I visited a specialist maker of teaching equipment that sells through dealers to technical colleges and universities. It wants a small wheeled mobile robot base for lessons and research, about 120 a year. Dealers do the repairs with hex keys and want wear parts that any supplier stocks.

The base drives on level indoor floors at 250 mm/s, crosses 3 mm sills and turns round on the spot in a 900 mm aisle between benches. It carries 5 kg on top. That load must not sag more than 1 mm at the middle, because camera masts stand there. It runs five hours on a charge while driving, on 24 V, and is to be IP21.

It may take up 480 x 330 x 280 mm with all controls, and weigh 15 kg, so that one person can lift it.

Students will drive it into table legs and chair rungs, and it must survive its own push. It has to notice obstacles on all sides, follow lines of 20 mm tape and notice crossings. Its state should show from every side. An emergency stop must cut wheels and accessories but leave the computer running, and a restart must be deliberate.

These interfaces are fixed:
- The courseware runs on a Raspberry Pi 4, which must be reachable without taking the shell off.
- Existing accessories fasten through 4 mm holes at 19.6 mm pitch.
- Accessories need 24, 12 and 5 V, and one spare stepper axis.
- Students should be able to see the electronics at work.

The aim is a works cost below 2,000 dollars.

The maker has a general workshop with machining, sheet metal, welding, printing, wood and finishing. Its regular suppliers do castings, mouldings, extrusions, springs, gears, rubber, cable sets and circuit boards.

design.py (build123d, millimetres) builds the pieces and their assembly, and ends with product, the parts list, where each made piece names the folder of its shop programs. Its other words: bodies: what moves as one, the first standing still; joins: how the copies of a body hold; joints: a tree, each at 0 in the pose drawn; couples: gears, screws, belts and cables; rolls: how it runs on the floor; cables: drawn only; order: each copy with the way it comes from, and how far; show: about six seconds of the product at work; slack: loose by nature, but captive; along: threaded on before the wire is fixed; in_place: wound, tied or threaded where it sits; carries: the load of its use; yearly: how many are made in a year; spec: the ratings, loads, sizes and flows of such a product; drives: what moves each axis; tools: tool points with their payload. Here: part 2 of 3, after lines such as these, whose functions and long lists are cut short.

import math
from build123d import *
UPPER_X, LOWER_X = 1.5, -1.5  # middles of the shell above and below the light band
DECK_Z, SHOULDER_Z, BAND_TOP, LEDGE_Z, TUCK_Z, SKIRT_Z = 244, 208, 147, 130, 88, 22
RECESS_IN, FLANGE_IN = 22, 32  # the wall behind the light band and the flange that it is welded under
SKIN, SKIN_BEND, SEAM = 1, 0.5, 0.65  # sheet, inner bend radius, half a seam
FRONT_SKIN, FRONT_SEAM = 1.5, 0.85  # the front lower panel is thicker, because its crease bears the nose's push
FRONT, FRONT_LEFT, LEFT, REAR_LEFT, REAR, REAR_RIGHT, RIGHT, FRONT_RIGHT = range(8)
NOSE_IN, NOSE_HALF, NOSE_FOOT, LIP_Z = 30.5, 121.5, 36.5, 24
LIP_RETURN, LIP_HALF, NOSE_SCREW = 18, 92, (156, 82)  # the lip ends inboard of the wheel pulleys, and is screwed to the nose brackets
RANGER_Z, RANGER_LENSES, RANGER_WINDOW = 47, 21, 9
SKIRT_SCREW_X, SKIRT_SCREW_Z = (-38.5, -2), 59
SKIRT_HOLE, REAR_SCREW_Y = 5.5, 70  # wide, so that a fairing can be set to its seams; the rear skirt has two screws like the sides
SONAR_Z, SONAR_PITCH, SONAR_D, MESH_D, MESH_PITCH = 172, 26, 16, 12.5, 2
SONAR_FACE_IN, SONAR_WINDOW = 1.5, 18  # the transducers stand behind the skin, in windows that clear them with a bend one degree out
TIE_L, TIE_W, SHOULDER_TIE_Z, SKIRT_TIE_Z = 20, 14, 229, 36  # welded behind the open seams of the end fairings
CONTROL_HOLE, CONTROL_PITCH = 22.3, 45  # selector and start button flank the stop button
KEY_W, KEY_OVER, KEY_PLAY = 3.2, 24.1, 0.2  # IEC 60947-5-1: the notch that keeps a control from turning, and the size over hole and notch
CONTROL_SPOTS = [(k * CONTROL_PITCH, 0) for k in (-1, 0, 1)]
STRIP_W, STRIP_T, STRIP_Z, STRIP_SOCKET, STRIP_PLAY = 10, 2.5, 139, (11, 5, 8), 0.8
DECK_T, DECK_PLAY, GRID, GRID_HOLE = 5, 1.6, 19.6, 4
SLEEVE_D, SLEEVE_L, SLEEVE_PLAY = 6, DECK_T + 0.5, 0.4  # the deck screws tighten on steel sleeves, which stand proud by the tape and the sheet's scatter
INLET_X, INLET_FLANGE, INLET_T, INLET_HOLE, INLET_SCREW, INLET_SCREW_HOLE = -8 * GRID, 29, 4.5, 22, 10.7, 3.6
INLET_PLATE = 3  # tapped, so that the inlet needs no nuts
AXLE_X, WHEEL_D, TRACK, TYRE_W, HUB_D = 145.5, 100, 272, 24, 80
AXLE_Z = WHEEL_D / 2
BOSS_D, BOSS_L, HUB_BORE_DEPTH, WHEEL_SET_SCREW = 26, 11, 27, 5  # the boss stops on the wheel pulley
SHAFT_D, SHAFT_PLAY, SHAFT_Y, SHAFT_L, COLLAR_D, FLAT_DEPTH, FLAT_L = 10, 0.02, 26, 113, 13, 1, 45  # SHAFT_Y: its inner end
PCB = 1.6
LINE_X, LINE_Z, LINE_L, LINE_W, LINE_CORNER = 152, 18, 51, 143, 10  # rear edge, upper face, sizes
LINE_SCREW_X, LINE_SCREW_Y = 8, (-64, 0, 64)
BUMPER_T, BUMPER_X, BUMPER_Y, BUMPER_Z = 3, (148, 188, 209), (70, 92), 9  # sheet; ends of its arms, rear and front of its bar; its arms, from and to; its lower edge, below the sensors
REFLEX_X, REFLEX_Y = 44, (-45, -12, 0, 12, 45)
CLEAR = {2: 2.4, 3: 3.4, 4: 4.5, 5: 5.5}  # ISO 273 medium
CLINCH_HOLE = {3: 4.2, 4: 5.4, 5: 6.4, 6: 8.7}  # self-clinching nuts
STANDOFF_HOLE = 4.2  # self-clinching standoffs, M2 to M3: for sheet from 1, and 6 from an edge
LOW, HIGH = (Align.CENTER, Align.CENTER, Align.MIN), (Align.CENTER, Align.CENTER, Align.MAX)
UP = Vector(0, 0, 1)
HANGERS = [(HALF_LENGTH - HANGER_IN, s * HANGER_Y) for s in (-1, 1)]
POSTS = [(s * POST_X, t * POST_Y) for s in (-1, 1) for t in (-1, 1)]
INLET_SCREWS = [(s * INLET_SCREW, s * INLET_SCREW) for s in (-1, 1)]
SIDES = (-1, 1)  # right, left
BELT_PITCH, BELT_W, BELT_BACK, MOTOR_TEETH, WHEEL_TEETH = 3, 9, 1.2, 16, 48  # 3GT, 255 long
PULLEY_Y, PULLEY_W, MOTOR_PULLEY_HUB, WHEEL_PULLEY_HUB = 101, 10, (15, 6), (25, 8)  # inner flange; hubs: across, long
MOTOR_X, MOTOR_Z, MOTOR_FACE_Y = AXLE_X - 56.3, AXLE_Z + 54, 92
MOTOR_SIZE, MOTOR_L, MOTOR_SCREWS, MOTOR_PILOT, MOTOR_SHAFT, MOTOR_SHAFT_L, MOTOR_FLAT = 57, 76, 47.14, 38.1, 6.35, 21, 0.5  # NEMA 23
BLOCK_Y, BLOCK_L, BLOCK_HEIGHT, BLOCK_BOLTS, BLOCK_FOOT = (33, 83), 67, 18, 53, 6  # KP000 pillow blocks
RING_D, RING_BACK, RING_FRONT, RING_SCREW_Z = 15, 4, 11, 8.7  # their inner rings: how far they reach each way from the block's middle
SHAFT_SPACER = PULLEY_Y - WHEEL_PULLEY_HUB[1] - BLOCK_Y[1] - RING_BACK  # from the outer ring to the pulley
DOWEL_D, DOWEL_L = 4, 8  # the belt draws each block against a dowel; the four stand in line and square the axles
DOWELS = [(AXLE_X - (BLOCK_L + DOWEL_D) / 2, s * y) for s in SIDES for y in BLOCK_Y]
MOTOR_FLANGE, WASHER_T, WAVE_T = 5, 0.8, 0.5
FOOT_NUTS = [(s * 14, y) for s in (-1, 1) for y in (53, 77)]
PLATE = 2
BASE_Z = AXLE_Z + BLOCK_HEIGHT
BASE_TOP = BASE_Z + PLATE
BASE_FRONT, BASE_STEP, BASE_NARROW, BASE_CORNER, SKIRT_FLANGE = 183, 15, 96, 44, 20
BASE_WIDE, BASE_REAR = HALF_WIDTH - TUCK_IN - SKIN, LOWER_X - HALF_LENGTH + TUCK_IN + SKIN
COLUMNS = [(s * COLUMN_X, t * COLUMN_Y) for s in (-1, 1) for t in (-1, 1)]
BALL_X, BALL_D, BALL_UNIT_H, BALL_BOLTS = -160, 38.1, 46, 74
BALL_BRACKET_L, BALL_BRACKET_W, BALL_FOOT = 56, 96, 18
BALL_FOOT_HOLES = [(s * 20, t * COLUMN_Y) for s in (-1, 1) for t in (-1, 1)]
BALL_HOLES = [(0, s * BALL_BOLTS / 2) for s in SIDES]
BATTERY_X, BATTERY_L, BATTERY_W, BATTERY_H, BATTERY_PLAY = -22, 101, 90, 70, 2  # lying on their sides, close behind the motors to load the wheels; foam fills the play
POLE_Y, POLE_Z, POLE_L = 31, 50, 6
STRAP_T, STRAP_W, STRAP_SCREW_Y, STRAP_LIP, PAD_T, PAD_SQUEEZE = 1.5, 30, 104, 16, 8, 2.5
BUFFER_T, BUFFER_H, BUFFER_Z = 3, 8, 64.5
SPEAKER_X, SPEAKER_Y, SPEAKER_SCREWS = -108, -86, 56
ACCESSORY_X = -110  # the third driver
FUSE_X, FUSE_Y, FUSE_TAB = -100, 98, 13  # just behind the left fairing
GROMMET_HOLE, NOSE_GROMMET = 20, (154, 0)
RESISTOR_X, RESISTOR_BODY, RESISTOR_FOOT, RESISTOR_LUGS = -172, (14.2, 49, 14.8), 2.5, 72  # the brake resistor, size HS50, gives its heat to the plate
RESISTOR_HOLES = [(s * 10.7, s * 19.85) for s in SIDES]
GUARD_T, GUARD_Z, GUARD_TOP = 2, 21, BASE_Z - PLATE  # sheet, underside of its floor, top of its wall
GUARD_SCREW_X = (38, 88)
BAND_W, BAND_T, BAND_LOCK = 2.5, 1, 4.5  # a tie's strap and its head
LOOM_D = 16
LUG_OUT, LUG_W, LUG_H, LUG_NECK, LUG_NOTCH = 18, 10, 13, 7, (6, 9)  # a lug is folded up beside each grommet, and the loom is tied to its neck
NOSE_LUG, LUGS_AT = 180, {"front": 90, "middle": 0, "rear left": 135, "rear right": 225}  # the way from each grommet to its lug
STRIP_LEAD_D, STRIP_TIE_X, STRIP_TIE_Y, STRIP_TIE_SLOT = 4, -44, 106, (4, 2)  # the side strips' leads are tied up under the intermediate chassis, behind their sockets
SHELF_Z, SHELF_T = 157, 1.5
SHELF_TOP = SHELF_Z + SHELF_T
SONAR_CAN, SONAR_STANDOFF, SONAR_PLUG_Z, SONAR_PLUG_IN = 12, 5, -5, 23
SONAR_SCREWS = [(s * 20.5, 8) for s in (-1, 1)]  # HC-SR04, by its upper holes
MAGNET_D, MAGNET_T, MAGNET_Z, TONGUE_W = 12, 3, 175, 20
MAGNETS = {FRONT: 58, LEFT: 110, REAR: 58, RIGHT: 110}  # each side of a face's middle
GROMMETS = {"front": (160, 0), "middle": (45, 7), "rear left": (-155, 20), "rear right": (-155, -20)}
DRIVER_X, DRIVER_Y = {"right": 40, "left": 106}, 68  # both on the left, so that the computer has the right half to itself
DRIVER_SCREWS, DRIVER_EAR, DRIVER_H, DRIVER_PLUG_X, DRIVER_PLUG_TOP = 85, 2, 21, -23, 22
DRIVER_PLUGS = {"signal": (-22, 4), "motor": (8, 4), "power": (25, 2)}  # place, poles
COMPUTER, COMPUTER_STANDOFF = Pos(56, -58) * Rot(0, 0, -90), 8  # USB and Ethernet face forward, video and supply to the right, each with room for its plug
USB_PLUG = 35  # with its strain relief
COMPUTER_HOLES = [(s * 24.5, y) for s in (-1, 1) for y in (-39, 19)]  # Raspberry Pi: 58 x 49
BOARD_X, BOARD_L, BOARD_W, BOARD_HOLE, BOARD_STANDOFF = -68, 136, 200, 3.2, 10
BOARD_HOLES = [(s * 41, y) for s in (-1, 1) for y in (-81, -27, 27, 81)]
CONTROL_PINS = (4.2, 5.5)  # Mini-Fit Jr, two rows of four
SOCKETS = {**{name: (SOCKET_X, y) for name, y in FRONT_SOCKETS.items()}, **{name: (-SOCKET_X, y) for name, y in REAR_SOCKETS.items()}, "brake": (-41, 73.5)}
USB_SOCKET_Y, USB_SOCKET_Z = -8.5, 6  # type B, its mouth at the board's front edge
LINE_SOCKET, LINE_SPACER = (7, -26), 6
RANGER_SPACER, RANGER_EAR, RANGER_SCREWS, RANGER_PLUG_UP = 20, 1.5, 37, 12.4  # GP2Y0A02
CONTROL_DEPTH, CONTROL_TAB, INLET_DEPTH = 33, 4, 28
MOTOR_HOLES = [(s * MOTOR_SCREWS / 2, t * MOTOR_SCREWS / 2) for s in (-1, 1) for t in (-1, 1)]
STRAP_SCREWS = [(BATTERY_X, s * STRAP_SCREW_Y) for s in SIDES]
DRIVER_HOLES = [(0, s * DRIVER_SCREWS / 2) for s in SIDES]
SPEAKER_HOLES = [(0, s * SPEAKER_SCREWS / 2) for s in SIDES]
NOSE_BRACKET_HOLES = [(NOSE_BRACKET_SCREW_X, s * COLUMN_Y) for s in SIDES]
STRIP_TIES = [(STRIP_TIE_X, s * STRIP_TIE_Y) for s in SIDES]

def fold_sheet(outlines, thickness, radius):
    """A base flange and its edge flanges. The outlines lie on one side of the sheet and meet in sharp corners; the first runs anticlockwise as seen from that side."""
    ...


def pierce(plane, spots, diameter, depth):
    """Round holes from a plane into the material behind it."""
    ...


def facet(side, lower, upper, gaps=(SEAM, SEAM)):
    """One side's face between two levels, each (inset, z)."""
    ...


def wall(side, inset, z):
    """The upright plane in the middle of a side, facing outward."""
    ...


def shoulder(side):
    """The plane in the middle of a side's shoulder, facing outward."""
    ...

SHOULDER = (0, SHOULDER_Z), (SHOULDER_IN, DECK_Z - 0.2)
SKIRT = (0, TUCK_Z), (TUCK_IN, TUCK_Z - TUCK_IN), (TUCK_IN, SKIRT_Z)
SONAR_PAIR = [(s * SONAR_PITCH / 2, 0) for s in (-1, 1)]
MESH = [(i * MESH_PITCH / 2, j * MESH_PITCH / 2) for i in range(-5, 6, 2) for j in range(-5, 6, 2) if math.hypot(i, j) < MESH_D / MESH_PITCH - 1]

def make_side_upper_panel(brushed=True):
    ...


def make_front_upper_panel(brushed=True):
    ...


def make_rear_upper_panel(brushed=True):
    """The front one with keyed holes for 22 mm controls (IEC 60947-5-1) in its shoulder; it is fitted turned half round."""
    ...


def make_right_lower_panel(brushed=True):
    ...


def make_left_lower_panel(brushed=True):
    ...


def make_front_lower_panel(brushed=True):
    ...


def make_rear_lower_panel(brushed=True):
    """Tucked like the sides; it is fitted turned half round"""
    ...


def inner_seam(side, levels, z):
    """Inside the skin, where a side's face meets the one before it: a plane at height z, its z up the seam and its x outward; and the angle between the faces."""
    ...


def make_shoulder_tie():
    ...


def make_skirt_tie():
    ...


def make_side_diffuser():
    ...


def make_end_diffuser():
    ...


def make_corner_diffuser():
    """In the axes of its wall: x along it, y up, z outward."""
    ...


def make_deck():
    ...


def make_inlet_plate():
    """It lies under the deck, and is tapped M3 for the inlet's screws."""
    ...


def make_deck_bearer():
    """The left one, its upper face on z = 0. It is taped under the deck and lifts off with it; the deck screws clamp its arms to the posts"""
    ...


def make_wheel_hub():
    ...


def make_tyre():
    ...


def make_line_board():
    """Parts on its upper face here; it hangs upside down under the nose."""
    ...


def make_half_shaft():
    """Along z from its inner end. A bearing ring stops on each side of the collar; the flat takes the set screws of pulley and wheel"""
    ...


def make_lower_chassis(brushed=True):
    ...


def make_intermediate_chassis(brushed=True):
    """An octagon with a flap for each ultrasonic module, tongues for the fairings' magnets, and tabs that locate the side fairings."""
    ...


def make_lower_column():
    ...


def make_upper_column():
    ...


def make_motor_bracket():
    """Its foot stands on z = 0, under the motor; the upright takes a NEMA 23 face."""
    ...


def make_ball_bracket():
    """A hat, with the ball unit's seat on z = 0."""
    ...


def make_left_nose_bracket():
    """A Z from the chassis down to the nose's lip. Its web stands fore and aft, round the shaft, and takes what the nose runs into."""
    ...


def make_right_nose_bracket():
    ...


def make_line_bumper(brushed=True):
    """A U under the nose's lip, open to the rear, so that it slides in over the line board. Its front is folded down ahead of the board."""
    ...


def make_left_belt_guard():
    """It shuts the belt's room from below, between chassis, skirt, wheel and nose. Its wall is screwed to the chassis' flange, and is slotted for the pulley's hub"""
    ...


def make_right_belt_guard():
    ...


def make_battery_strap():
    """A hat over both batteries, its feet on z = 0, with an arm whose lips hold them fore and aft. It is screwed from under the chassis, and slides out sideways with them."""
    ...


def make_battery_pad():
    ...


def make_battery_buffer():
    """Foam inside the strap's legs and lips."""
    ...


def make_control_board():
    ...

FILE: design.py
# ================================================================ bought: running gear
def make_motor_case():
    """About z, its face on z = 0, its lead toward +x."""
    with BuildPart() as case:
        with BuildSketch():
            RectangleRounded(MOTOR_SIZE, MOTOR_SIZE, 4)
        extrude(amount=-MOTOR_L)
        with BuildSketch(Plane.XY.offset(-MOTOR_FLANGE)):  # the corners are relieved behind the flange
            with GridLocations(MOTOR_SIZE, MOTOR_SIZE, 2, 2):
                RectangleRounded(20, 20, 5)
        extrude(amount=-MOTOR_L, mode=Mode.SUBTRACT)
        Cylinder(MOTOR_PILOT / 2, 1.6, align=LOW)
        with Locations((MOTOR_SIZE / 2, 0, 6 - MOTOR_L)):
            Box(10, 16, 8)
        pierce(Plane.XY, MOTOR_HOLES, 5.1, MOTOR_FLANGE)
        pierce(Plane.XY.offset(2), [(0, 0)], MOTOR_SHAFT + 0.1, MOTOR_L)
        pierce(Plane.XY.offset(-10), [(0, 0)], 35.2, MOTOR_L - 21.8)
    return case.part


def make_motor_rotor():
    with BuildPart() as rotor:
        with Locations((0, 0, MOTOR_SHAFT_L)):
            Cylinder(MOTOR_SHAFT / 2 - 0.01, MOTOR_SHAFT_L + MOTOR_L - 3, align=HIGH)
        chamfer(rotor.edges().filter_by(GeomType.CIRCLE), 0.4)
        with Locations((0, 0, -10.1)):
            Cylinder(17.5, MOTOR_L - 22, align=HIGH)
        with Locations((MOTOR_SHAFT / 2 - MOTOR_FLAT, 0, MOTOR_SHAFT_L)):
            Box(5, 8, MOTOR_SHAFT_L - 3, align=(Align.MIN, Align.CENTER, Align.MAX), mode=Mode.SUBTRACT)
    return rotor.part


def tip_radius(teeth):
    return teeth * BELT_PITCH / (2 * math.pi) - 0.38


def pulley(teeth, bore, hub, set_screw):
    """About z, its inner flange on z = 0 and its hub below."""
    with BuildPart() as wheel:
        with BuildSketch(Plane.XY.offset(1)):
            Circle(tip_radius(teeth))
            with PolarLocations(tip_radius(teeth) - 0.3, teeth):
                Circle(0.95, mode=Mode.SUBTRACT)
        extrude(amount=PULLEY_W)
        with Locations((0, 0, 0), (0, 0, PULLEY_W + 1)):
            Cylinder(tip_radius(teeth) + 2.5, 1, align=LOW)
        Cylinder(hub[0] / 2, hub[1], align=HIGH)
        Hole(bore / 2)
        pierce(Plane.YZ.offset(hub[0] / 2), [(0, -hub[1] / 2)], set_screw, hub[0] / 2)
    return wheel.part


def make_motor_pulley():
    return pulley(MOTOR_TEETH, MOTOR_SHAFT, MOTOR_PULLEY_HUB, 3)


def make_wheel_pulley():
    return pulley(WHEEL_TEETH, SHAFT_D, WHEEL_PULLEY_HUB, WHEEL_SET_SCREW)


def make_belt():
    """Round the wheel pulley at the origin and the motor pulley on +x; its teeth are drawn on the free runs."""
    span = math.hypot(AXLE_X - MOTOR_X, MOTOR_Z - AXLE_Z)
    large, small = tip_radius(WHEEL_TEETH), tip_radius(MOTOR_TEETH)
    lean = math.acos((large - small) / span)
    touch = lambda x, r, s: Vector(x + r * math.cos(lean), s * r * math.sin(lean))
    with BuildPart() as belt:
        with BuildSketch():
            for more, mode in ((BELT_BACK, Mode.ADD), (0, Mode.SUBTRACT)):
                a, b = large + more, small + more
                with BuildLine():
                    ThreePointArc(touch(0, a, 1), (-a, 0), touch(0, a, -1))
                    Line(touch(0, a, -1), touch(span, b, -1))
                    ThreePointArc(touch(span, b, -1), (span + b, 0), touch(span, b, 1))
                    Line(touch(span, b, 1), touch(0, a, 1))
                make_face(mode=mode)
            for s in (-1, 1):
                start, run = touch(0, large, s), touch(span, small, s) - touch(0, large, s)
                with Locations(*[start + run.normalized() * BELT_PITCH * k for k in range(3, int(run.length / BELT_PITCH) - 1)]):
                    Circle(0.95)
        extrude(amount=BELT_W / 2, both=True)
    return belt.part


def make_pillow_block():
    """The housing with its outer ring, about z, its base toward -x."""
    with BuildPart() as block:
        Cylinder(17, 13)
        with Locations((-BLOCK_HEIGHT, 0, 0)):
            Box(BLOCK_FOOT, BLOCK_L, 16, align=(Align.MIN, Align.CENTER, Align.CENTER))
            Box(BLOCK_HEIGHT, 34, 13, align=(Align.MIN, Align.CENTER, Align.CENTER))
        Hole(RING_D / 2 + 0.05)
        Cylinder(10.05, 5.1, mode=Mode.SUBTRACT)
        for z in (4, -4):
            with Locations((0, 0, z)):
                Cylinder(13, 3, align=LOW if z > 0 else HIGH, mode=Mode.SUBTRACT)
        pierce(Plane.YZ.offset(BLOCK_FOOT - BLOCK_HEIGHT), [(s * BLOCK_BOLTS / 2, 0) for s in (-1, 1)], 7, BLOCK_FOOT)
    return block.part


def make_bearing_ring():
    with BuildPart() as ring:
        with Locations((0, 0, -RING_BACK)):
            Cylinder(RING_D / 2, RING_BACK + RING_FRONT, align=LOW)
        Cylinder(10, 5)
        Hole(SHAFT_D / 2)
        pierce(Plane.YZ.offset(RING_D / 2), [(0, RING_SCREW_Z)], 3, RING_D / 2)
    return ring.part


def make_ball_housing():
    """The ball's centre is the origin."""
    top = BALL_UNIT_H - BALL_D / 2
    with BuildPart() as housing:
        with BuildSketch(Plane.XZ):
            Polygon((0, -9), (20, -9), (26, 1), (26, top), (0, top), align=None)
        revolve(axis=Axis.Z)
        with BuildSketch(Plane.XY.offset(top)):
            Ellipse(BALL_BOLTS / 2 + 7, BALL_BRACKET_L / 2, rotation=90)
            with Locations(*BALL_HOLES):
                Circle(CLEAR[5] / 2, mode=Mode.SUBTRACT)
        extrude(amount=-2)
        Sphere(BALL_D / 2 + 0.05, mode=Mode.SUBTRACT)
    return housing.part


def make_ball():
    with BuildPart() as ball:
        Sphere(BALL_D / 2)
    return ball.part


# ================================================================ bought: electrics
def make_battery():
    """Lying on z = 0, its 4.8 mm tabs toward -x."""
    with BuildPart() as battery:
        Box(BATTERY_L, BATTERY_W, BATTERY_H, align=LOW)
        fillet(battery.edges().filter_by(Axis.X), 3)
        with Locations(*[(-BATTERY_L / 2, s * POLE_Y, POLE_Z) for s in SIDES]):
            Box(2 * POLE_L, 4.8, 0.8)
            Box(2, 10, 10)
    return battery.part


def make_fuse_holder():
    with BuildPart() as holder:
        Box(14, 32, 16, align=LOW)
        with Locations((0, 0, 16)):
            Box(11, 14, 7, align=LOW)  # cap over the fuse
            with GridLocations(0, 24, 1, 2):
                Box(6.3, 0.8, 7, align=LOW)
        with BuildSketch():
            with Locations((-FUSE_TAB / 2, 0)):
                SlotCenterToCenter(FUSE_TAB, 11)
        extrude(amount=2)
        pierce(Plane.XY.offset(2), [(-FUSE_TAB, 0)], CLEAR[4], 2)
    return holder.part


def make_brake_resistor():
    """Wirewound in a finned aluminium case, along y on z = 0, with a foot at two opposite corners and a lug at each end."""
    width, length, height = RESISTOR_BODY
    with BuildPart() as resistor:
        Box(width, length, height, align=LOW)
        with Locations((0, 0, height)), GridLocations(3, 0, 4, 1):  # fins
            Box(1.4, length, 1.5, align=HIGH, mode=Mode.SUBTRACT)
        with Locations((0, 0, height / 2)):
            Cylinder(1.5, RESISTOR_LUGS, rotation=(90, 0, 0))
        with BuildSketch():
            with Locations(*[(x / 2, y) for x, y in RESISTOR_HOLES]):
                Rectangle(width + 3, 9)
            with Locations(*RESISTOR_HOLES):
                Circle(1.6, mode=Mode.SUBTRACT)
        extrude(amount=RESISTOR_FOOT)
    return resistor.part


def make_speaker():
    """It plays downward, through the chassis."""
    with BuildPart() as speaker:
        with BuildSketch():
            Circle(22.5)
            SlotCenterToCenter(SPEAKER_SCREWS, 9, rotation=90)
            with GridLocations(0, SPEAKER_SCREWS, 1, 2):
                Circle(CLEAR[3] / 2, mode=Mode.SUBTRACT)
        extrude(amount=1.5)
        Cone(22, 12, 11, align=LOW)
        Cylinder(12, 18, align=LOW)
        Cone(19, 6, 7, align=LOW, mode=Mode.SUBTRACT)
        with Locations((15, 0, 3)):
            Box(5, 10, 9, align=LOW)  # terminals
    return speaker.part


def make_stepper_driver():
    with BuildPart() as driver:
        Box(56, DRIVER_SCREWS + 7, DRIVER_EAR, align=LOW)
        with Locations((5, 0, 0)):
            Box(46, 76, DRIVER_H, align=LOW)
        with Locations((5, 0, DRIVER_H)), GridLocations(6, 0, 7, 1):  # fins
            Box(3.5, 76, 4, align=HIGH, mode=Mode.SUBTRACT)
        with Locations((DRIVER_PLUG_X, 0, 0)):
            Box(10, 70, 12, align=LOW)
        for y, poles in DRIVER_PLUGS.values():
            with Locations((DRIVER_PLUG_X, y, 0)):
                Box(8, 5 * poles, DRIVER_PLUG_TOP, align=LOW)
        pierce(Plane.XY.offset(DRIVER_EAR), DRIVER_HOLES, CLEAR[4], DRIVER_EAR)
    return driver.part


def make_computer():
    """Its ports face +y."""
    with BuildPart() as computer:
        with BuildSketch():
            RectangleRounded(56, 85, 3)
            with Locations(*COMPUTER_HOLES):
                Circle(1.35, mode=Mode.SUBTRACT)
        extrude(amount=PCB)
        parts = [(-17.8, 34.5, 16, 21, 13.5), (1, 36.5, 14.5, 17, 16), (19, 36.5, 14.5, 17, 16),  # Ethernet, USB
                 (-24.5, -10, 5, 51, 8.5), (-4.5, -13, 15, 15, 8), (-4.5, 3, 14, 10, 1),  # pin header, heat sink, memory
                 (25.5, -31.3, 7.5, 9, 3.2), (25.5, -16.5, 7.5, 7, 3), (25.5, -3, 7.5, 7, 3), (23, 11.5, 14, 6, 6)]  # supply, video, sound
        for x, y, length, width, height in parts:
            with Locations((x, y, PCB)):
                Box(length, width, height, align=LOW)
    return computer.part


def make_sonar():
    """Its transducers' faces lie on z = 0, its board and plug behind them."""
    with BuildPart() as sonar:
        with Locations((0, 0, -SONAR_CAN)):
            Box(45, 20, PCB, align=HIGH)
            with Locations((0, 6.5, 0)):
                Box(10, 4, 3.5, align=LOW)
            with Locations((0, SONAR_PLUG_Z, 0)):
                Box(12.4, 5.8, SONAR_PLUG_IN - SONAR_FACE_IN - SONAR_CAN, align=HIGH)
        with Locations(*SONAR_PAIR):
            Cylinder(SONAR_D / 2, SONAR_CAN, align=HIGH)
        pierce(Plane.XY, SONAR_PAIR, MESH_D, 0.3)
        with Locations(*[(x, y, -0.3) for x, y in SONAR_PAIR]):  # the mesh inside each rim is drawn coarser than it is woven
            with Locations(*MESH):
                Cylinder(0.4 * MESH_PITCH, 0.1, align=HIGH, mode=Mode.SUBTRACT)
        pierce(Plane.XY.offset(-SONAR_CAN), SONAR_SCREWS, 2.2, PCB)
    return sonar.part


def make_ranger():
    """Its lenses look along +z from z = 0; its ears and its plug, which points up, are at its back."""
    back = RANGER_SPACER + RANGER_EAR
    with BuildPart() as ranger:
        with Locations((0, 0, -back)):
            Box(29.5, 13, back - 0.5, align=LOW)
            Box(10, RANGER_PLUG_UP, 5, align=(Align.CENTER, Align.MIN, Align.MIN))
        with GridLocations(RANGER_LENSES, 0, 2, 1):
            Cylinder(4, 1, align=HIGH)
        with BuildSketch(Plane.XY.offset(-back)):
            SlotCenterToCenter(RANGER_SCREWS, 7.5)
            with GridLocations(RANGER_SCREWS, 0, 2, 1):
                Circle(1.6, mode=Mode.SUBTRACT)
        extrude(amount=RANGER_EAR)
    return ranger.part


def make_reflex_sensor():
    """Emitter and detector side by side along x, on z = 0."""
    with BuildPart() as sensor:
        Box(10.2, 5.8, 6, align=LOW)
        with GridLocations(4.4, 0, 2, 1):
            Cylinder(1.5, 6.8, align=LOW)
        Box(0.8, 5.8, 7, align=LOW)
    return sensor.part


def strip_face(side, gaps):
    return facet(side, (RECESS_IN - STRIP_T, STRIP_Z - STRIP_W / 2), (RECESS_IN - STRIP_T, STRIP_Z + STRIP_W / 2), gaps)


def strip_socket(side):
    with Locations(wall(side, RECESS_IN, STRIP_Z)):
        Box(*STRIP_SOCKET, align=HIGH)


def make_side_strip():
    with BuildPart() as strip:
        fold_sheet([strip_face(RIGHT, (3, 3))], STRIP_T, 1)
        strip_socket(RIGHT)
    return strip.part


def make_end_strip():
    with BuildPart() as strip:
        fold_sheet([strip_face(FRONT, (0, 0)), strip_face(FRONT_RIGHT, (3, 0)), strip_face(FRONT_LEFT, (0, 3))], STRIP_T, 1)
        strip_socket(FRONT)
    return strip.part


def control_body(contacts=1):
    """What a 22 mm control has behind the panel, whose face is z = 0: threaded barrel with its key, contact block and tabs. Each control is one solid, without its travel"""
    Cylinder(11, 12, align=HIGH)
    Box(KEY_OVER - CONTROL_HOLE / 2 - KEY_PLAY, KEY_W - KEY_PLAY, SKIN, align=(Align.MIN, Align.CENTER, Align.MAX))
    Cylinder(10.2, CONTROL_DEPTH - 5, align=HIGH)
    with GridLocations(2 * CONTROL_TAB, 2 * CONTROL_TAB, 2, contacts):
        Box(4.8, 0.8, CONTROL_DEPTH, align=HIGH)
    Box(4, 6, CONTROL_DEPTH, align=HIGH)


def make_stop_button():
    with BuildPart() as button:
        with BuildSketch(Plane.XZ):
            with BuildLine():
                Polyline((0, 21.5), (0, 0), (14.5, 0), (14.5, 6), (10, 12.5))
                RadiusArc((10, 12.5), (13, 15.5), 2.5)  # the neck flares into the head
                Polyline((13, 15.5), (15, 15.5), (15, 17.5))
                RadiusArc((15, 17.5), (12.5, 20.3), -3)
                RadiusArc((12.5, 20.3), (0, 21.5), -66)
            make_face()
        revolve(axis=Axis.Z)
        control_body(contacts=2)
    return button.part


def make_selector():
    with BuildPart() as selector:
        Cylinder(14, 3, align=LOW)
        Cylinder(10.5, 6, align=LOW)
        with BuildSketch():
            SlotOverall(22, 6)
        extrude(amount=14)
        control_body()
    return selector.part


def make_start_button():
    with BuildPart() as button:
        Cylinder(14, 3, align=LOW)
        Cylinder(9.5, 6, align=LOW)
        chamfer(button.edges().group_by(Axis.Z)[-1], 0.8)
        control_body()
    return button.part


def make_control_nut():
    with BuildPart() as ring:
        with BuildSketch():
            RegularPolygon(13.5, 8, major_radius=False)
            Circle(11, mode=Mode.SUBTRACT)
        extrude(amount=4)
    return ring.part


def make_inlet():
    with BuildPart() as inlet:
        with BuildSketch():
            RectangleRounded(INLET_FLANGE, INLET_FLANGE, 3)
        extrude(amount=INLET_T)
        Cylinder(11.5, INLET_T + 2.2, align=LOW)
        chamfer(inlet.edges().group_by(Axis.Z)[-1], 0.5)
        Cylinder(INLET_HOLE / 2 - 0.3, 22, align=HIGH)
        Box(10, 7, INLET_DEPTH, align=HIGH)
        with BuildSketch(Plane.XY.offset(INLET_T + 2.2)):  # the plug's shell goes in round the contact post
            Circle(9.2)
            Circle(5.5, mode=Mode.SUBTRACT)
            Circle(3)
        extrude(amount=-16, mode=Mode.SUBTRACT)
        with Locations(*[(x, y, INLET_T) for x, y in INLET_SCREWS]):
            CounterSinkHole(CLEAR[3] / 2, 3.36, INLET_T, 90)
    return inlet.part


# ================================================================ bought: small parts
def screw(d, length, head, height, key, shape):
    """A socket screw with a "cap", "button" or "countersunk" head."""
    r, top = d / 2, 0 if shape == "countersunk" else height
    with BuildPart() as part:
        with BuildSketch(Plane.XZ):
            with BuildLine():
                shank = [(0, top), (0, -length), (0.77 * r, -length), (r, 0.12 * d - length)]
                if shape == "button":
                    Polyline(*shank, (r, 0), (head / 2, 0), (head / 2, 0.15 * height))
                    RadiusArc((head / 2, 0.15 * height), (0.62 * key, top), -0.6 * head)
                    Line((0.62 * key, top), (0, top))
                elif shape == "cap":
                    Polyline(*shank, (r, 0), (head / 2, 0), (head / 2, 0.9 * top), (0.45 * head, top), close=True)
                else:
                    Polyline(*shank, (r, -height), (head / 2, 0), close=True)
            make_face()
        revolve(axis=Axis.Z)
        with BuildSketch(Plane.XY.offset(top)):
            RegularPolygon(key / 2, 6, major_radius=False)
        extrude(amount=-0.55 * height, mode=Mode.SUBTRACT)
    return part.part


def cap_screw(d, length):  # ISO 4762
    return screw(d, length, *{2: (3.8, 2, 1.5), 2.5: (4.5, 2.5, 2), 4: (7, 4, 3), 5: (8.5, 5, 4), 6: (10, 6, 5)}[d], "cap")


def button_screw(d, length):  # ISO 7380
    return screw(d, length, *{3: (5.7, 1.65, 2), 4: (7.6, 2.2, 2.5)}[d], "button")


def make_tension_screw():
    """A cap screw with a captive wave washer and plain washer, which bears on z = 0."""
    with BuildPart() as part:
        with Locations((0, 0, WASHER_T + WAVE_T)):
            add(cap_screw(4, 8))
        Cylinder(4.5, WASHER_T, align=LOW)
        Cylinder(4, WASHER_T + WAVE_T, align=LOW)
    return part.part


def make_line_board_spacer():
    """Tapped from z = 0, with a stud at its other end."""
    with BuildPart() as part:
        Cylinder(3.5, LINE_SPACER, align=LOW)
        Cylinder(1.5, LINE_SPACER + 5, align=LOW)
        pierce(Plane.YX, [(0, 0)], 3, LINE_SPACER - 1)
    return part.part


def make_dowel():  # ISO 2338
    with BuildPart() as part:
        Cylinder(DOWEL_D / 2, DOWEL_L, align=LOW)
        chamfer(part.edges().filter_by(GeomType.CIRCLE), 0.4)
    return part.part


def set_screw(d, length):  # ISO 4026
    with BuildPart() as part:
        Cylinder(d / 2, length, align=HIGH)
        chamfer(part.edges().sort_by(Axis.Z)[0], 0.12 * d)
        with BuildSketch():
            RegularPolygon(d / 4, 6, major_radius=False)
        extrude(amount=-0.39 * length, mode=Mode.SUBTRACT)
    return part.part


def sleeve(outside, bore, length):
    with BuildPart() as part:
        Cylinder(outside / 2, length, align=LOW)
        if bore:
            Hole(bore / 2)
    return part.part


def clinch_nut(d):
    outside, height = {3: (6.3, 1.5), 4: (7.9, 2), 5: (8.7, 2), 6: (11, 4)}[d]
    with BuildPart() as part:
        Cylinder(outside / 2, height, align=LOW)
        Cylinder(CLINCH_HOLE[d] / 2, 0.9, align=HIGH)
        Hole(d / 2)
    return part.part


def grommet(sheet):
    """For a sheet that lies on z = 0."""
    with BuildPart() as part:
        Cylinder(GROMMET_HOLE / 2, sheet, align=LOW)
        Cylinder(GROMMET_HOLE / 2 + 2, 1.5, align=HIGH)
        with Locations((0, 0, sheet)):
            Cylinder(GROMMET_HOLE / 2 + 2, 1.5, align=LOW)
        Hole(GROMMET_HOLE / 2 - 1.5)
    return part.part


def cable_tie(radius, reach, width):
    """Drawn tight round a cable or loom on the z axis and a web of that width, whose far face lies at x = reach; its head stands there."""
    with BuildPart() as part:
        with BuildSketch() as band:
            for more, mode in ((BAND_T, Mode.ADD), (0, Mode.SUBTRACT)):
                r, corner = radius + more, Vector(reach + more, width / 2 + more)
                turn = math.atan2(corner.Y, corner.X) + math.acos(r / corner.length)
                touch = Vector(r * math.cos(turn), r * math.sin(turn))
                with BuildLine():
                    ThreePointArc(touch, (-r, 0), (touch.X, -touch.Y))
                    Polyline(touch, corner, (corner.X, -corner.Y), (touch.X, -touch.Y))
                make_face(mode=mode)
        extrude(band.sketch, BAND_W / 2, both=True)
        with Locations((reach, 0)):
            Box(BAND_LOCK, BAND_LOCK, BAND_LOCK, align=(Align.MIN, Align.CENTER, Align.CENTER))
    return part.part


def make_loom_tie():
    return cable_tie(LOOM_D / 2, LUG_OUT, LUG_NECK)


def make_lead_tie():
    return cable_tie(STRIP_LEAD_D / 2, STRIP_LEAD_D / 2 + SHELF_T, STRIP_LEAD_D)


# ================================================================ places
UPPER, LOWER, HALF_TURN, FLIP = Pos(UPPER_X, 0, 0), Pos(LOWER_X, 0, 0), Rot(0, 0, 180), Rot(180, 0, 0)
BOTH_ENDS = (Pos(), HALF_TURN)


def across(x, y, z, way, key=(0, 0, -1)):
    """A place whose z points to the robot's right (-1) or left (1), and whose x is the way to its set screw."""
    return Plane((x, y, z), x_dir=key, z_dir=(0, way, 0)).location


def spread(place, spots, z=0, turn=Pos()):
    return [place * Pos(x, y, z) * turn for x, y in spots]


def radial(place, radius, z):
    """For a set screw on a place's x side, with its top at that radius."""
    return place * Pos(radius, 0, z) * Rot(0, 90, 0)


WHEELS = [across(AXLE_X, s * (TRACK + TYRE_W) / 2, AXLE_Z, -s) for s in SIDES]
SHAFTS = [across(AXLE_X, s * SHAFT_Y, AXLE_Z, s) for s in SIDES]
BLOCKS = [across(AXLE_X, s * y, AXLE_Z, s * way) for s in SIDES for y, way in zip(BLOCK_Y, (1, -1))]
BLOCK_HOLES = [(AXLE_X + k * BLOCK_BOLTS / 2, s * y) for s in SIDES for y in BLOCK_Y for k in (-1, 1)]
WHEEL_PULLEYS = [across(AXLE_X, s * PULLEY_Y, AXLE_Z, s) for s in SIDES]
MOTORS = [across(MOTOR_X, s * MOTOR_FACE_Y, MOTOR_Z, s, (1, 0, 0)) for s in SIDES]
ROTORS = [across(MOTOR_X, s * MOTOR_FACE_Y, MOTOR_Z, s, UP) for s in SIDES]

MOTOR_PULLEYS = [across(MOTOR_X, s * PULLEY_Y, MOTOR_Z, s, UP) for s in SIDES]
BELTS = [across(AXLE_X, s * (PULLEY_Y + 1 + PULLEY_W / 2), AXLE_Z, s, (MOTOR_X - AXLE_X, 0, MOTOR_Z - AXLE_Z)) for s in SIDES]
BRACKETS = [Pos(MOTOR_X, 0, BASE_TOP) * turn for turn in BOTH_ENDS[::-1]]
BALL, BALL_SEAT = Pos(BALL_X, 0, BALL_D / 2), Pos(BALL_X, 0, BALL_UNIT_H)
BATTERIES = [Pos(BATTERY_X, s * BATTERY_W / 2, BASE_TOP) for s in SIDES]
BUFFERS = [Pos(BATTERY_X, 0, BASE_TOP + BUFFER_Z) * Rot(0, 0, 90 * k) * Plane.YZ.location * Pos(0, 0, reach + BATTERY_PLAY) * FLIP for k, reach in enumerate((BATTERY_L / 2, BATTERY_W) * 2)]
SPEAKER, FUSE = Pos(SPEAKER_X, SPEAKER_Y, BASE_TOP), Pos(FUSE_X, FUSE_Y, BASE_TOP)
RESISTOR = Pos(RESISTOR_X, 0, BASE_TOP)
GUARD_HOLES = [across(x, s * BASE_NARROW, SKIRT_SCREW_Z, s) for s in SIDES for x in GUARD_SCREW_X]
NOSE_LOOM = Pos(*NOSE_GROMMET, BASE_TOP) * Rot(0, 0, NOSE_LUG)
LOOMS = [Pos(*GROMMETS[name], SHELF_TOP) * Rot(0, 0, way) for name, way in LUGS_AT.items()]
LOOM_TIES = [place * Pos(0, 0, sum(LUG_NOTCH) / 2) for place in (NOSE_LOOM, *[UPPER * loom for loom in LOOMS])]
LEAD_TIES = spread(UPPER, STRIP_TIES, SHELF_Z - STRIP_LEAD_D / 2, Rot(0, -90, 0))
SKIRT_HOLES = [across(LOWER_X + x, s * BASE_WIDE, SKIRT_SCREW_Z, s) for s in SIDES for x in SKIRT_SCREW_X]
SKIRT_HOLES += [Plane((BASE_REAR, s * REAR_SCREW_Y, SKIRT_SCREW_Z), x_dir=UP, z_dir=(-1, 0, 0)).location for s in SIDES]
NOSE_HOLES = [(NOSE_SCREW[0], s * NOSE_SCREW[1]) for s in SIDES]
DRIVERS = {**{name: UPPER * Pos(x, DRIVER_Y, SHELF_TOP) for name, x in DRIVER_X.items()}, "accessory": Pos(ACCESSORY_X, 0, BASE_TOP)}
SONARS = [UPPER * wall(side, SONAR_FACE_IN, SONAR_Z).location for side in range(8)]
BOARD = UPPER * Pos(BOARD_X, 0, SHELF_Z + BOARD_STANDOFF)
COMPUTER_PLACE = UPPER * COMPUTER * Pos(0, 0, SHELF_Z + COMPUTER_STANDOFF)
CONTROLS = dict(zip(("selector", "stop", "start"), spread(UPPER * shoulder(REAR).location, CONTROL_SPOTS)))
RANGER = LOWER * wall(FRONT, NOSE_IN + FRONT_SKIN, RANGER_Z).location
RANGER_HOLES = [(s * (RANGER_SCREWS / 2 + 0.1), 0) for s in (-1, 1)]  # the screws take up their play toward the slits
LINE = Pos(LINE_X, 0, LINE_Z) * FLIP
LINE_HOLES = [(LINE_SCREW_X, y) for y in LINE_SCREW_Y]
SHOULDER_TIES = [UPPER * inner_seam(side, SHOULDER, SHOULDER_TIE_Z)[0].location for side in (FRONT, FRONT_LEFT, REAR, REAR_RIGHT)]
SKIRT_TIES = [LOWER * inner_seam(side, SKIRT[1:], SKIRT_TIE_Z)[0].location for side in (REAR, REAR_RIGHT)]
INLET = UPPER * Pos(INLET_X, 0, DECK_Z)
FLAT_R = SHAFT_D / 2 - FLAT_DEPTH

if __name__ == "__main__":
    m4x8, m3x6, m4_nut, m3_nut, column_screw = cap_screw(4, 8), button_screw(3, 6), clinch_nut(4), clinch_nut(3), cap_screw(4, 12)
    copies_of = lambda piece, places: [place * piece for place in places]
    assembly = Compound(children=[
        Location() * make_lower_chassis(),  # Lower chassis-1
        *copies_of(clinch_nut(6), spread(Pos(), BLOCK_HOLES, BASE_TOP)),  # Bearing nut
        *copies_of(m4_nut, spread(Pos(BALL_X, 0, 0), BALL_FOOT_HOLES, BASE_TOP)),  # Ball bracket nut
        *copies_of(m4_nut, spread(Pos(), NOSE_BRACKET_HOLES, BASE_TOP)),  # Nose bracket nut
        *copies_of(make_dowel(), spread(Pos(), DOWELS, BASE_TOP - DOWEL_L)),  # Bearing dowel
        FUSE * Pos(-FUSE_TAB, 0, -PLATE) * FLIP * m4_nut,  # Fuse holder nut-1
        *copies_of(m3_nut, spread(SPEAKER, SPEAKER_HOLES, -PLATE, FLIP)),  # Speaker nut
        *copies_of(m4_nut, [hole * Pos(0, 0, -PLATE) * FLIP for hole in SKIRT_HOLES]),  # Skirt nut
        *copies_of(m4_nut, [hole * Pos(0, 0, -PLATE) * FLIP for hole in GUARD_HOLES]),  # Guard nut
        *copies_of(m3_nut, spread(RESISTOR, RESISTOR_HOLES, -PLATE, FLIP)),  # Resistor nut
        Pos(*NOSE_GROMMET, BASE_Z) * grommet(PLATE),  # Nose grommet-1
        *copies_of(make_lower_column(), spread(UPPER, COLUMNS, BASE_TOP)),  # Lower column
        *copies_of(column_screw, [UPPER * Pos(x, y, BASE_Z - PLATE * (x > 0)) * FLIP for x, y in COLUMNS]),  # Base screw
        *copies_of(make_pillow_block(), BLOCKS),  # Pillow block
        *copies_of(make_bearing_ring(), BLOCKS),  # Bearing ring
        *copies_of(set_screw(3, 3), [radial(block, (SHAFT_D - SHAFT_PLAY) / 2 + 3, RING_SCREW_Z) for block in BLOCKS]),  # Bearing set screw
        *copies_of(cap_screw(6, 12), spread(Pos(), BLOCK_HOLES, BASE_Z - BLOCK_FOOT, FLIP)),  # Bearing bolt
        *copies_of(make_half_shaft(), SHAFTS),  # Half shaft
        *copies_of(sleeve(14, SHAFT_D + 0.2, SHAFT_SPACER), [p * Pos(0, 0, -WHEEL_PULLEY_HUB[1] - SHAFT_SPACER) for p in WHEEL_PULLEYS]),  # Shaft spacer
        *copies_of(make_wheel_pulley(), WHEEL_PULLEYS),  # Wheel pulley
        *copies_of(set_screw(WHEEL_SET_SCREW, 8), [radial(p, FLAT_R + 8, -WHEEL_PULLEY_HUB[1] / 2) for p in WHEEL_PULLEYS]),  # Wheel pulley set screw
        *copies_of(make_wheel_hub(), WHEELS),  # Wheel hub
        *copies_of(make_tyre(), WHEELS),  # Tyre
        *copies_of(set_screw(WHEEL_SET_SCREW, 8), [radial(w, FLAT_R + 8, TYRE_W + BOSS_L / 2) for w in WHEELS]),  # Wheel set screw
        *copies_of(make_motor_bracket(), BRACKETS),  # Motor bracket
        *copies_of(m4_nut, [p for b in BRACKETS for p in spread(b, FOOT_NUTS, PLATE)]),  # Motor bracket nut
        *copies_of(m4_nut, [p for m in MOTORS for p in spread(m, MOTOR_HOLES, PLATE)]),  # Motor nut
        *copies_of(make_tension_screw(), [p for b in BRACKETS for p in spread(b, FOOT_NUTS, -PLATE, FLIP)]),  # Tension screw
        *copies_of(make_motor_case(), MOTORS),  # Motor case
        *copies_of(make_motor_rotor(), ROTORS),  # Motor rotor
        *copies_of(cap_screw(4, 10), [p for m in MOTORS for p in spread(m, MOTOR_HOLES, -MOTOR_FLANGE, FLIP)]),  # Motor screw
        *copies_of(make_motor_pulley(), MOTOR_PULLEYS),  # Motor pulley
        *copies_of(set_screw(3, 5), [radial(p, MOTOR_SHAFT / 2 - MOTOR_FLAT + 5, -MOTOR_PULLEY_HUB[1] / 2) for p in MOTOR_PULLEYS]),  # Motor pulley set screw
        *copies_of(make_belt(), BELTS),  # Belt
        Location() * make_right_belt_guard(),  # Right belt guard-1
        Location() * make_left_belt_guard(),  # Left belt guard-1
        *copies_of(button_screw(4, 8), [hole * Pos(0, 0, GUARD_T) for hole in GUARD_HOLES]),  # Guard screw
        Location() * make_right_nose_bracket(),  # Right nose bracket-1
        Location() * make_left_nose_bracket(),  # Left nose bracket-1
        *copies_of(m4x8, spread(Pos(), NOSE_BRACKET_HOLES, BASE_Z - PLATE, FLIP)),  # Nose bracket screw
        *copies_of(m4_nut, spread(Pos(), NOSE_HOLES, LIP_Z + FRONT_SKIN + PLATE)),  # Nose nut
        BALL_SEAT * make_ball_bracket(),  # Ball bracket-1
        *copies_of(clinch_nut(5), spread(BALL_SEAT, BALL_HOLES, PLATE)),  # Ball unit nut
        BALL * make_ball_housing(),  # Ball housing-1
        BALL * make_ball(),  # Ball-1
        *copies_of(cap_screw(5, 8), spread(BALL_SEAT, BALL_HOLES, -2, FLIP)),  # Ball unit screw
        *copies_of(m4x8, spread(Pos(BALL_X, 0, 0), BALL_FOOT_HOLES, BASE_Z - PLATE, FLIP)),  # Ball bracket screw
        *copies_of(make_battery(), BATTERIES),  # Battery
        Pos(BATTERY_X, 0, BASE_TOP + BATTERY_H - PAD_SQUEEZE) * make_battery_pad(),  # Battery pad-1
        *copies_of(make_battery_buffer(), BUFFERS),  # Battery buffer
        Pos(BATTERY_X, 0, BASE_TOP) * make_battery_strap(),  # Battery strap-1
        *copies_of(m4_nut, spread(Pos(), STRAP_SCREWS, BASE_TOP + STRAP_T)),  # Strap nut
        *copies_of(m4x8, spread(Pos(), STRAP_SCREWS, BASE_Z, FLIP)),  # Strap screw
        FUSE * make_fuse_holder(),  # Fuse holder-1
        FUSE * Pos(-FUSE_TAB, 0, 2) * m4x8,  # Fuse holder screw-1
        SPEAKER * make_speaker(),  # Speaker-1
        *copies_of(m3x6, spread(SPEAKER, SPEAKER_HOLES, 1.5)),  # Speaker screw
        RESISTOR * make_brake_resistor(),  # Brake resistor-1
        *copies_of(button_screw(3, 8), spread(RESISTOR, RESISTOR_HOLES, RESISTOR_FOOT)),  # Resistor screw
        UPPER * make_intermediate_chassis(),  # Intermediate chassis-1
        *copies_of(column_screw, spread(UPPER, COLUMNS, SHELF_TOP)),  # Chassis screw
        *copies_of(grommet(SHELF_T), spread(UPPER, GROMMETS.values(), SHELF_Z)),  # Grommet
        *copies_of(make_loom_tie(), LOOM_TIES),  # Loom tie
        *copies_of(make_lead_tie(), LEAD_TIES),  # Lead tie
        *copies_of(make_upper_column(), spread(UPPER, POSTS, SHELF_TOP)),  # Upper column
        *copies_of(column_screw, spread(UPPER, POSTS, SHELF_Z, FLIP)),  # Column screw
        *copies_of(sleeve(MAGNET_D, 0, MAGNET_T), [UPPER * wall(side, SKIN + MAGNET_T, MAGNET_Z).location * Pos(s * at, 0, 0) for side, at in MAGNETS.items() for s in (-1, 1)]),  # Magnet
        *copies_of(make_sonar(), SONARS),  # Sonar
        *copies_of(sleeve(STANDOFF_HOLE, 2, SONAR_STANDOFF), [p for s in SONARS for p in spread(s, SONAR_SCREWS, -SONAR_CAN - PCB - SONAR_STANDOFF)]),  # Sonar standoff
        *copies_of(cap_screw(2, 6), [p for s in SONARS for p in spread(s, SONAR_SCREWS, -SONAR_CAN)]),  # Sonar screw
        *copies_of(make_stepper_driver(), DRIVERS.values()),  # Stepper driver
        *copies_of(m4_nut, [p for d, sheet in zip(DRIVERS.values(), (SHELF_T, SHELF_T, PLATE)) for p in spread(d, DRIVER_HOLES, -sheet, FLIP)]),  # Driver nut
        *copies_of(m4x8, [p for d in DRIVERS.values() for p in spread(d, DRIVER_HOLES, DRIVER_EAR)]),  # Driver screw
        BOARD * make_control_board(),  # Control board-1
        *copies_of(sleeve(STANDOFF_HOLE, 3, BOARD_STANDOFF), spread(BOARD, BOARD_HOLES, -BOARD_STANDOFF)),  # Board standoff
        *copies_of(m3x6, spread(BOARD, BOARD_HOLES, PCB)),  # Board screw
        COMPUTER_PLACE * make_computer(),  # Computer-1
        *copies_of(sleeve(STANDOFF_HOLE, 2.5, COMPUTER_STANDOFF), spread(COMPUTER_PLACE, COMPUTER_HOLES, -COMPUTER_STANDOFF)),  # Computer standoff
        *copies_of(cap_screw(2.5, 6), spread(COMPUTER_PLACE, COMPUTER_HOLES, PCB)),  # Computer screw
        UPPER * make_front_upper_panel(),  # Front upper panel-1
        LOWER * make_front_lower_panel(),  # Front lower panel-1
        UPPER * HALF_TURN * make_rear_upper_panel(),  # Rear upper panel-1
        LOWER * HALF_TURN * make_rear_lower_panel(),  # Rear lower panel-1
        *copies_of(make_shoulder_tie(), SHOULDER_TIES),  # Shoulder tie
        *copies_of(make_skirt_tie(), SKIRT_TIES),  # Skirt tie
        *copies_of(sleeve(STANDOFF_HOLE, 3, SHELF_Z - BAND_TOP), [p for end in BOTH_ENDS for p in spread(UPPER * end, HANGERS, BAND_TOP)]),  # Fairing standoff
        *copies_of(m3x6, [p for end in BOTH_ENDS for p in spread(UPPER * end, HANGERS, SHELF_TOP)]),  # Fairing screw
        Location() * make_line_bumper(),  # Line bumper-1
        *copies_of(button_screw(4, 10), spread(Pos(), NOSE_HOLES, LIP_Z - BUMPER_T, FLIP)),  # Nose screw
        *copies_of(make_side_upper_panel(), [UPPER * end for end in BOTH_ENDS]),  # Side upper panel
        LOWER * make_right_lower_panel(),  # Right lower panel-1
        LOWER * make_left_lower_panel(),  # Left lower panel-1
        *copies_of(button_screw(4, 8), [hole * Pos(0, 0, SKIN) for hole in SKIRT_HOLES]),  # Skirt screw
        *copies_of(make_end_strip(), [LOWER * end for end in BOTH_ENDS]),  # End strip
        *copies_of(make_side_strip(), [LOWER * end for end in BOTH_ENDS]),  # Side strip
        *copies_of(make_end_diffuser(), [LOWER * end for end in BOTH_ENDS]),  # End diffuser
        *copies_of(make_side_diffuser(), [LOWER * end for end in BOTH_ENDS]),  # Side diffuser
        *copies_of(make_corner_diffuser(), [LOWER * wall(side, 0, 0).location for side in (FRONT_RIGHT, FRONT_LEFT, REAR_LEFT, REAR_RIGHT)]),  # Corner diffuser
        RANGER * make_ranger(),  # Infrared ranger-1
        *copies_of(sleeve(7, 3, RANGER_SPACER), spread(RANGER, RANGER_HOLES, -RANGER_SPACER)),  # Ranger spacer
        *copies_of(m3x6, spread(RANGER, RANGER_HOLES, FRONT_SKIN) + spread(RANGER, RANGER_HOLES, -RANGER_SPACER - RANGER_EAR, FLIP)),  # Ranger screw
        LINE * make_line_board(),  # Line board-1
        *copies_of(make_reflex_sensor(), spread(LINE, [(REFLEX_X, y) for y in REFLEX_Y], PCB)),  # Reflex sensor
        *copies_of(make_line_board_spacer(), spread(LINE, LINE_HOLES, 0, FLIP)),  # Line board spacer
        *copies_of(m3_nut, spread(LINE, LINE_HOLES, -LINE_SPACER - FRONT_SKIN, FLIP)),  # Line board nut
        *copies_of(m3x6, spread(LINE, LINE_HOLES, PCB)),  # Line board screw
        CONTROLS["selector"] * make_selector(),  # Selector switch-1
        CONTROLS["stop"] * make_stop_button(),  # Stop button-1
        CONTROLS["start"] * make_start_button(),  # Start button-1
        *copies_of(make_control_nut(), [place * Pos(0, 0, -SKIN) * FLIP for place in CONTROLS.values()]),  # Control nut
        UPPER * Pos(0, 0, DECK_Z - DECK_T) * make_deck(),  # Deck-1
        *copies_of(make_deck_bearer(), [UPPER * end * Pos(0, 0, DECK_Z - DECK_T) for end in BOTH_ENDS]),  # Deck bearer
        *copies_of(sleeve(SLEEVE_D, 4.3, SLEEVE_L), spread(UPPER, POSTS, DECK_Z - DECK_T)),  # Deck sleeve
        *copies_of(button_screw(4, 16), spread(UPPER, POSTS, DECK_Z - DECK_T + SLEEVE_L)),  # Deck screw
        INLET * make_inlet(),  # Supply inlet-1
        *copies_of(screw(3, 12, 6.72, 1.86, 2, "countersunk"), spread(INLET, INLET_SCREWS, INLET_T)),  # Inlet screw
        INLET * Pos(0, 0, -DECK_T - INLET_PLATE) * make_inlet_plate(),  # Inlet plate-1
    ])


# ================================================================ wiring
def lead(d, colour, *route):
    """A cable on the frame along straight runs between the points, with a bend of a little over three diameters at each."""
    route, radius = [Vector(p) for p in route], 3.2 * d
    ways = [(b - a).normalized() for a, b in zip(route, route[1:])]
    through = [(route[0], ways[0])]
    for corner, before, after in zip(route[1:], ways, ways[1:]):
        back = radius * math.tan(math.radians(before.get_angle(after)) / 2)
        through += [(corner - before * back, before), (corner + after * back, after)]
    through.append((route[-1], ways[-1]))
    return {"d": d, "finish": f"{colour} rubber", "through": [["frame", [round(v, 2) for v in p], [round(v, 4) for v in way]] for p, way in through]}


def point(place, x=0, y=0, z=0):
    return (place * Pos(x, y, z)).position


def level(p, z):
    return Vector(p.X, p.Y, z)


def to_socket(name, z, along=0, aside=0):
    """The last two points of a lead: at height z over its socket on the control board, and in it."""
    x, y = SOCKETS[name]
    pins = point(BOARD, x + along, y + aside, PCB)
    return level(pins, z), pins


def over(start, z, name, *detour):
    """Up from start, across at height z, and down into a socket."""
    return start, level(start, z), *[(x, y, z) for x, y in detour], *to_socket(name, z)


def hole(name, dx, dy, z):
    return point(UPPER, GROMMETS[name][0] + dx, GROMMETS[name][1] + dy, z)


def driver_plug(name, plug):
    return point(DRIVERS[name], DRIVER_PLUG_X, DRIVER_PLUGS[plug][0], DRIVER_PLUG_TOP)


def sonar_lead(side, name, z, *detour):
    plug, bend = (point(SONARS[side], 0, SONAR_PLUG_Z, SONAR_FACE_IN - SONAR_PLUG_IN - more) for more in (0, 9.8))
    return lead(3, "grey", plug, *over(bend, z, name, *detour))


def strip_lead(side, name, z, *route):
    """From a strip's socket along a route that ends under a grommet, and up."""
    return lead(STRIP_LEAD_D, "white", point(LOWER * wall(side, RECESS_IN, STRIP_Z).location, z=-STRIP_SOCKET[2]), *route[:-1], *over(route[-1], z, name))


def side_strip_lead(side, s, name):
    """Its loop lets the fairing come off far enough to pull the plug. It hangs behind the socket, from a tie: 140 of lead are free, and it would take 220 to reach the motor pulley."""
    x, y, z = point(LEAD_TIES[s > 0])
    loop = [(LOWER_X, s * 102, STRIP_Z), (LOWER_X, s * 102, 111), (x - 18, y, 111), (x - 18, y, z)]
    return strip_lead(side, name, 195, *loop, (x + 26, y, z), hole("middle", -8, s * 44, z - 2), hole("middle", 0, s * 24, 143), hole("middle", 0, s * 6, 143))


def motor_lead(s, name, z, *detour):
    start, rise, plug = point(MOTORS[s > 0], MOTOR_SIZE / 2 + 5, 0, 6 - MOTOR_L), hole("front", -2, s * 5, MOTOR_Z + 12), driver_plug(name, "motor")
    return lead(5, "black", start, start + Vector(12, 0, 0), rise, level(rise, z), *[(x, y, z) for x, y in detour], level(plug, z), plug)


def behind(name, tab, more):
    """On the line of a control's tab, which is given by its column and row."""
    return point(CONTROLS[name], tab[0] * CONTROL_TAB, tab[1] * CONTROL_TAB, -CONTROL_DEPTH - more)


def control_lead(name, d, colour, tab, more, pin, *detour):
    """One wire from a control's tab to its pin in the rear fairing's plug."""
    route, (row, column) = [behind(name, tab, 0), behind(name, tab, more), *map(Vector, detour)], divmod(pin - 1, 4)
    return lead(d, colour, *route, *to_socket("controls", route[-1].Z, (column - 1.5) * CONTROL_PINS[0], (0.5 - row) * CONTROL_PINS[1]))


def brake_wire(s, dx, dy, z, *detour):
    """From a lug of the brake resistor, through the rear left grommet to an outer pin of its socket."""
    lug, under = point(RESISTOR, 0, s * (RESISTOR_LUGS / 2 - 1), RESISTOR_BODY[2] / 2 + 1.2), hole("rear left", dx, dy, 122)
    return lead(2, "orange", lug, level(lug, 100), under, level(under, z), *[(x, y, z) for x, y in detour], *to_socket("brake", z, 3 * s))


def rear_lead(colour, start, dx, dy, z, name):
    """Up from a part on the lower chassis, and through the rear right grommet."""
    under = hole("rear right", dx, dy, 138)
    return lead(4, colour, start, level(start, 108), *over(under, z, name))


def pole(battery, s):
    return point(BATTERIES[battery], -BATTERY_L / 2 - POLE_L, s * POLE_Y, POLE_Z)


BACK = Vector(-11, 0, 0)
FUSE_TABS = [point(FUSE, 0, s * 12, 23) for s in SIDES]
LINE_PLUG = point(LINE, *LINE_SOCKET, PCB + 2.8)
RANGER_PLUG, INLET_TABS = point(RANGER, 0, RANGER_PLUG_UP, 1 - RANGER_SPACER), point(INLET, 5, 0, 3 - INLET_DEPTH)
USB_PORT, COMPUTER_PINS = point(COMPUTER_PLACE, 1, 45, 6), [point(COMPUTER_PLACE, -24.5, -30 + 2.54 * s, PCB + 8.5) for s in SIDES]
USB_SOCKET, NOSE_RISE = point(BOARD, BOARD_L / 2 - 2, USB_SOCKET_Y, PCB + USB_SOCKET_Z), Vector(NOSE_GROMMET[0] - 5, 2)
USB_BEND = USB_PORT + Vector(USB_PLUG + 13, 0, 0)

# Rails (single wires of 3 mm are 1.25 mm2; those of 2 mm, and the cores of the supply and motor leads, 0.75 mm2). Every branch has its own fuse on the board:
#   battery 24 V (29.2 V on charge), 10 A: two 12 V batteries in series -> fuse holder -> board -> selector (charge, off, run)
#   charge, 4 A fuse: selector -> the deck's inlet, for a 29.2 V 3 A charger
#   logic 24 V, 4 A fuse: selector -> 1.1 ohm 10 W against the inrush -> three step-down converters: computer 5 V 3 A; 5 V 1.5 A for controller, sensors and speaker's amplifier;
#     12 V 1.5 A for the light strips (1.1 A), which stay lit when the stop is pressed. Together at most 36 W, or 2.3 A from 20 V with converters of 90 %. The controller holds every mix of colours to one colour's power
#   motor 24 V, 8 A: selector -> soft-start transistor -> stop button's first contact -> motor relay -> the two rails below, so that the stop cuts wheels and accessories alike
#     drive 24 V, 5 A fuse: three drivers, the eight output relays' coils, and two converters for the outlets, 12 V 2 A and 5 V 1.5 A. Both are off below 16 V: pushed at 0.5 m/s, the motors give this rail about 6 V
#     outlets 24 V, 3 A fuse: five outlets, from which the output relays' contacts are wired
#   start, 0.2 A: logic rail -> stop button's second contact -> start button -> the motor relay's coil, which then holds itself. With the stop pressed nothing reaches the coil.
# The relay closes without current; the transistor follows it, and raises the motor rail in about 25 ms. It is off whenever the coil is, so a welded contact restarts nothing.
# The controller reads the stop's second contact and the drive rail on interrupt pins, and ends its move when either falls. The coil returns through an output of the controller,
# given only with the step pulses at rest, so Start can't wake the drivers into an old move. The computer's serial port resets the controller only while a jumper is set, to load firmware.
# At rest the relay puts the brake resistor across the motor rail, by two wires: the motors then work as generators through the drivers' diodes. Pushed at 0.5 m/s they give it 18 W.
# There are no holding brakes, encoders or fans, so the robot is for level indoor floors: without power it stays put to 2 degrees, and rolls down 10 degrees at about 200 mm/s.
# Right and left motor: a driver each, by a four-core lead; each driver has a supply lead and a step, direction and enable lead from the board.
# The third driver and the board's screw terminals are left free for accessories. Computer: two supply wires to its pin header, and USB to the board.
# Each voltage has its own family of plug, and each kind of lead its own number of poles; the sockets are named on the board:
#   24 V: battery XT60, inlet XT30, rear controls Mini-Fit 8, drivers Micro-Fit 2, brake resistor Micro-Fit 3.  12 V: four strips PH 4.  Computer: VH 2.
#   5 V, XH: speaker 2, infrared ranger 3, eight sonars 4, drivers' signals 5, line board 7.
# Every lead that passes a chassis is tied to the lug beside its grommet, so that no slack slips down to the belts or shafts.
# The leads end in plugs or blade receptacles; they are drawn singly and bare-ended, straight through their ties and for a USB plug's length
CABLES = [
    lead(3, "red", pole(0, 1), pole(0, 1) + BACK, pole(1, -1) + BACK, pole(1, -1)),
    lead(3, "red", pole(1, 1), pole(1, 1) + BACK, level(FUSE_TABS[1], 118), FUSE_TABS[1]),
    lead(3, "red", FUSE_TABS[0], level(FUSE_TABS[0], 107), (FUSE_X - 20, 40, 112), hole("rear left", 0, 4, 135), hole("rear left", 0, 4, 188), *to_socket("battery", 188, -3.6)),
    lead(3, "black", pole(0, -1), pole(0, -1) + BACK, (pole(0, -1).X + BACK.X, -30, 142), hole("rear left", 4, 0, 142), hole("rear left", 4, 0, 192), *to_socket("battery", 192, 3.6)),
    control_lead("selector", 3, "red", (-1, 0), 19, 5, (-146, 47, 191)), control_lead("selector", 3, "red", (0, 0), 29, 6), control_lead("selector", 3, "red", (1, 0), 24, 8),
    control_lead("stop", 3, "red", (-1, 1), 9, 4), control_lead("stop", 3, "red", (-1, -1), 10, 1), control_lead("stop", 2, "green", (1, 1), 4, 7, (-129, 33, 195)),
    lead(2, "green", behind("stop", (1, -1), 0), behind("stop", (1, -1), 10), behind("start", (-1.3, 0), 10), behind("start", (-1.3, 0), 0)),  # it shares a twin receptacle with the next
    control_lead("start", 2, "green", (-0.7, 0), 9, 2), control_lead("start", 2, "green", (1, 0), 9, 3),
    brake_wire(-1, -6, 2, 190, (-146, 52)), brake_wire(1, -2, 2, 201, (-126, 61)),
    lead(4, "blue", INLET_TABS, INLET_TABS + Vector(90, 0, 0), INLET_TABS + Vector(90, 34, 0), *to_socket("inlet", INLET_TABS.Z)),  # its loop lets the deck lift off
    motor_lead(-1, "right", 209, (125, -12)),
    motor_lead(1, "left", 209),
    lead(4, "red", *over(driver_plug("right", "power"), 196, "right power")),
    lead(4, "red", *over(driver_plug("left", "power"), 202, "left power", (8, 90))),
    *[lead(4, "grey", *over(driver_plug(name, "signal"), z, f"{name} signal")) for name, z in (("right", 207), ("left", 201))],
    rear_lead("red", driver_plug("accessory", "power"), 1, 5.5, 184, "accessory power"),
    rear_lead("grey", driver_plug("accessory", "signal"), 5.5, -0.5, 190, "accessory signal"),
    rear_lead("black", point(SPEAKER, 15, 0, 12), -0.5, -6, 182, "speaker"),
    *[lead(2, colour, pin, level(pin, z), *to_socket("computer", z, 2 * s)) for pin, s, colour, z in zip(COMPUTER_PINS, SIDES, ("red", "black"), (190, 187))],
    lead(4, "black", USB_PORT, USB_BEND, (USB_BEND.X, USB_SOCKET.Y, USB_SOCKET.Z), USB_SOCKET),
    sonar_lead(FRONT, "front sonar", 232),
    sonar_lead(FRONT_LEFT, "front left sonar", 218, (168, 74)),
    sonar_lead(LEFT, "left sonar", 195),
    sonar_lead(REAR_LEFT, "rear left sonar", 194, (-160, 74), (-102, 66), (-102, -30)),
    sonar_lead(REAR, "rear sonar", 192, (-165, -50)),
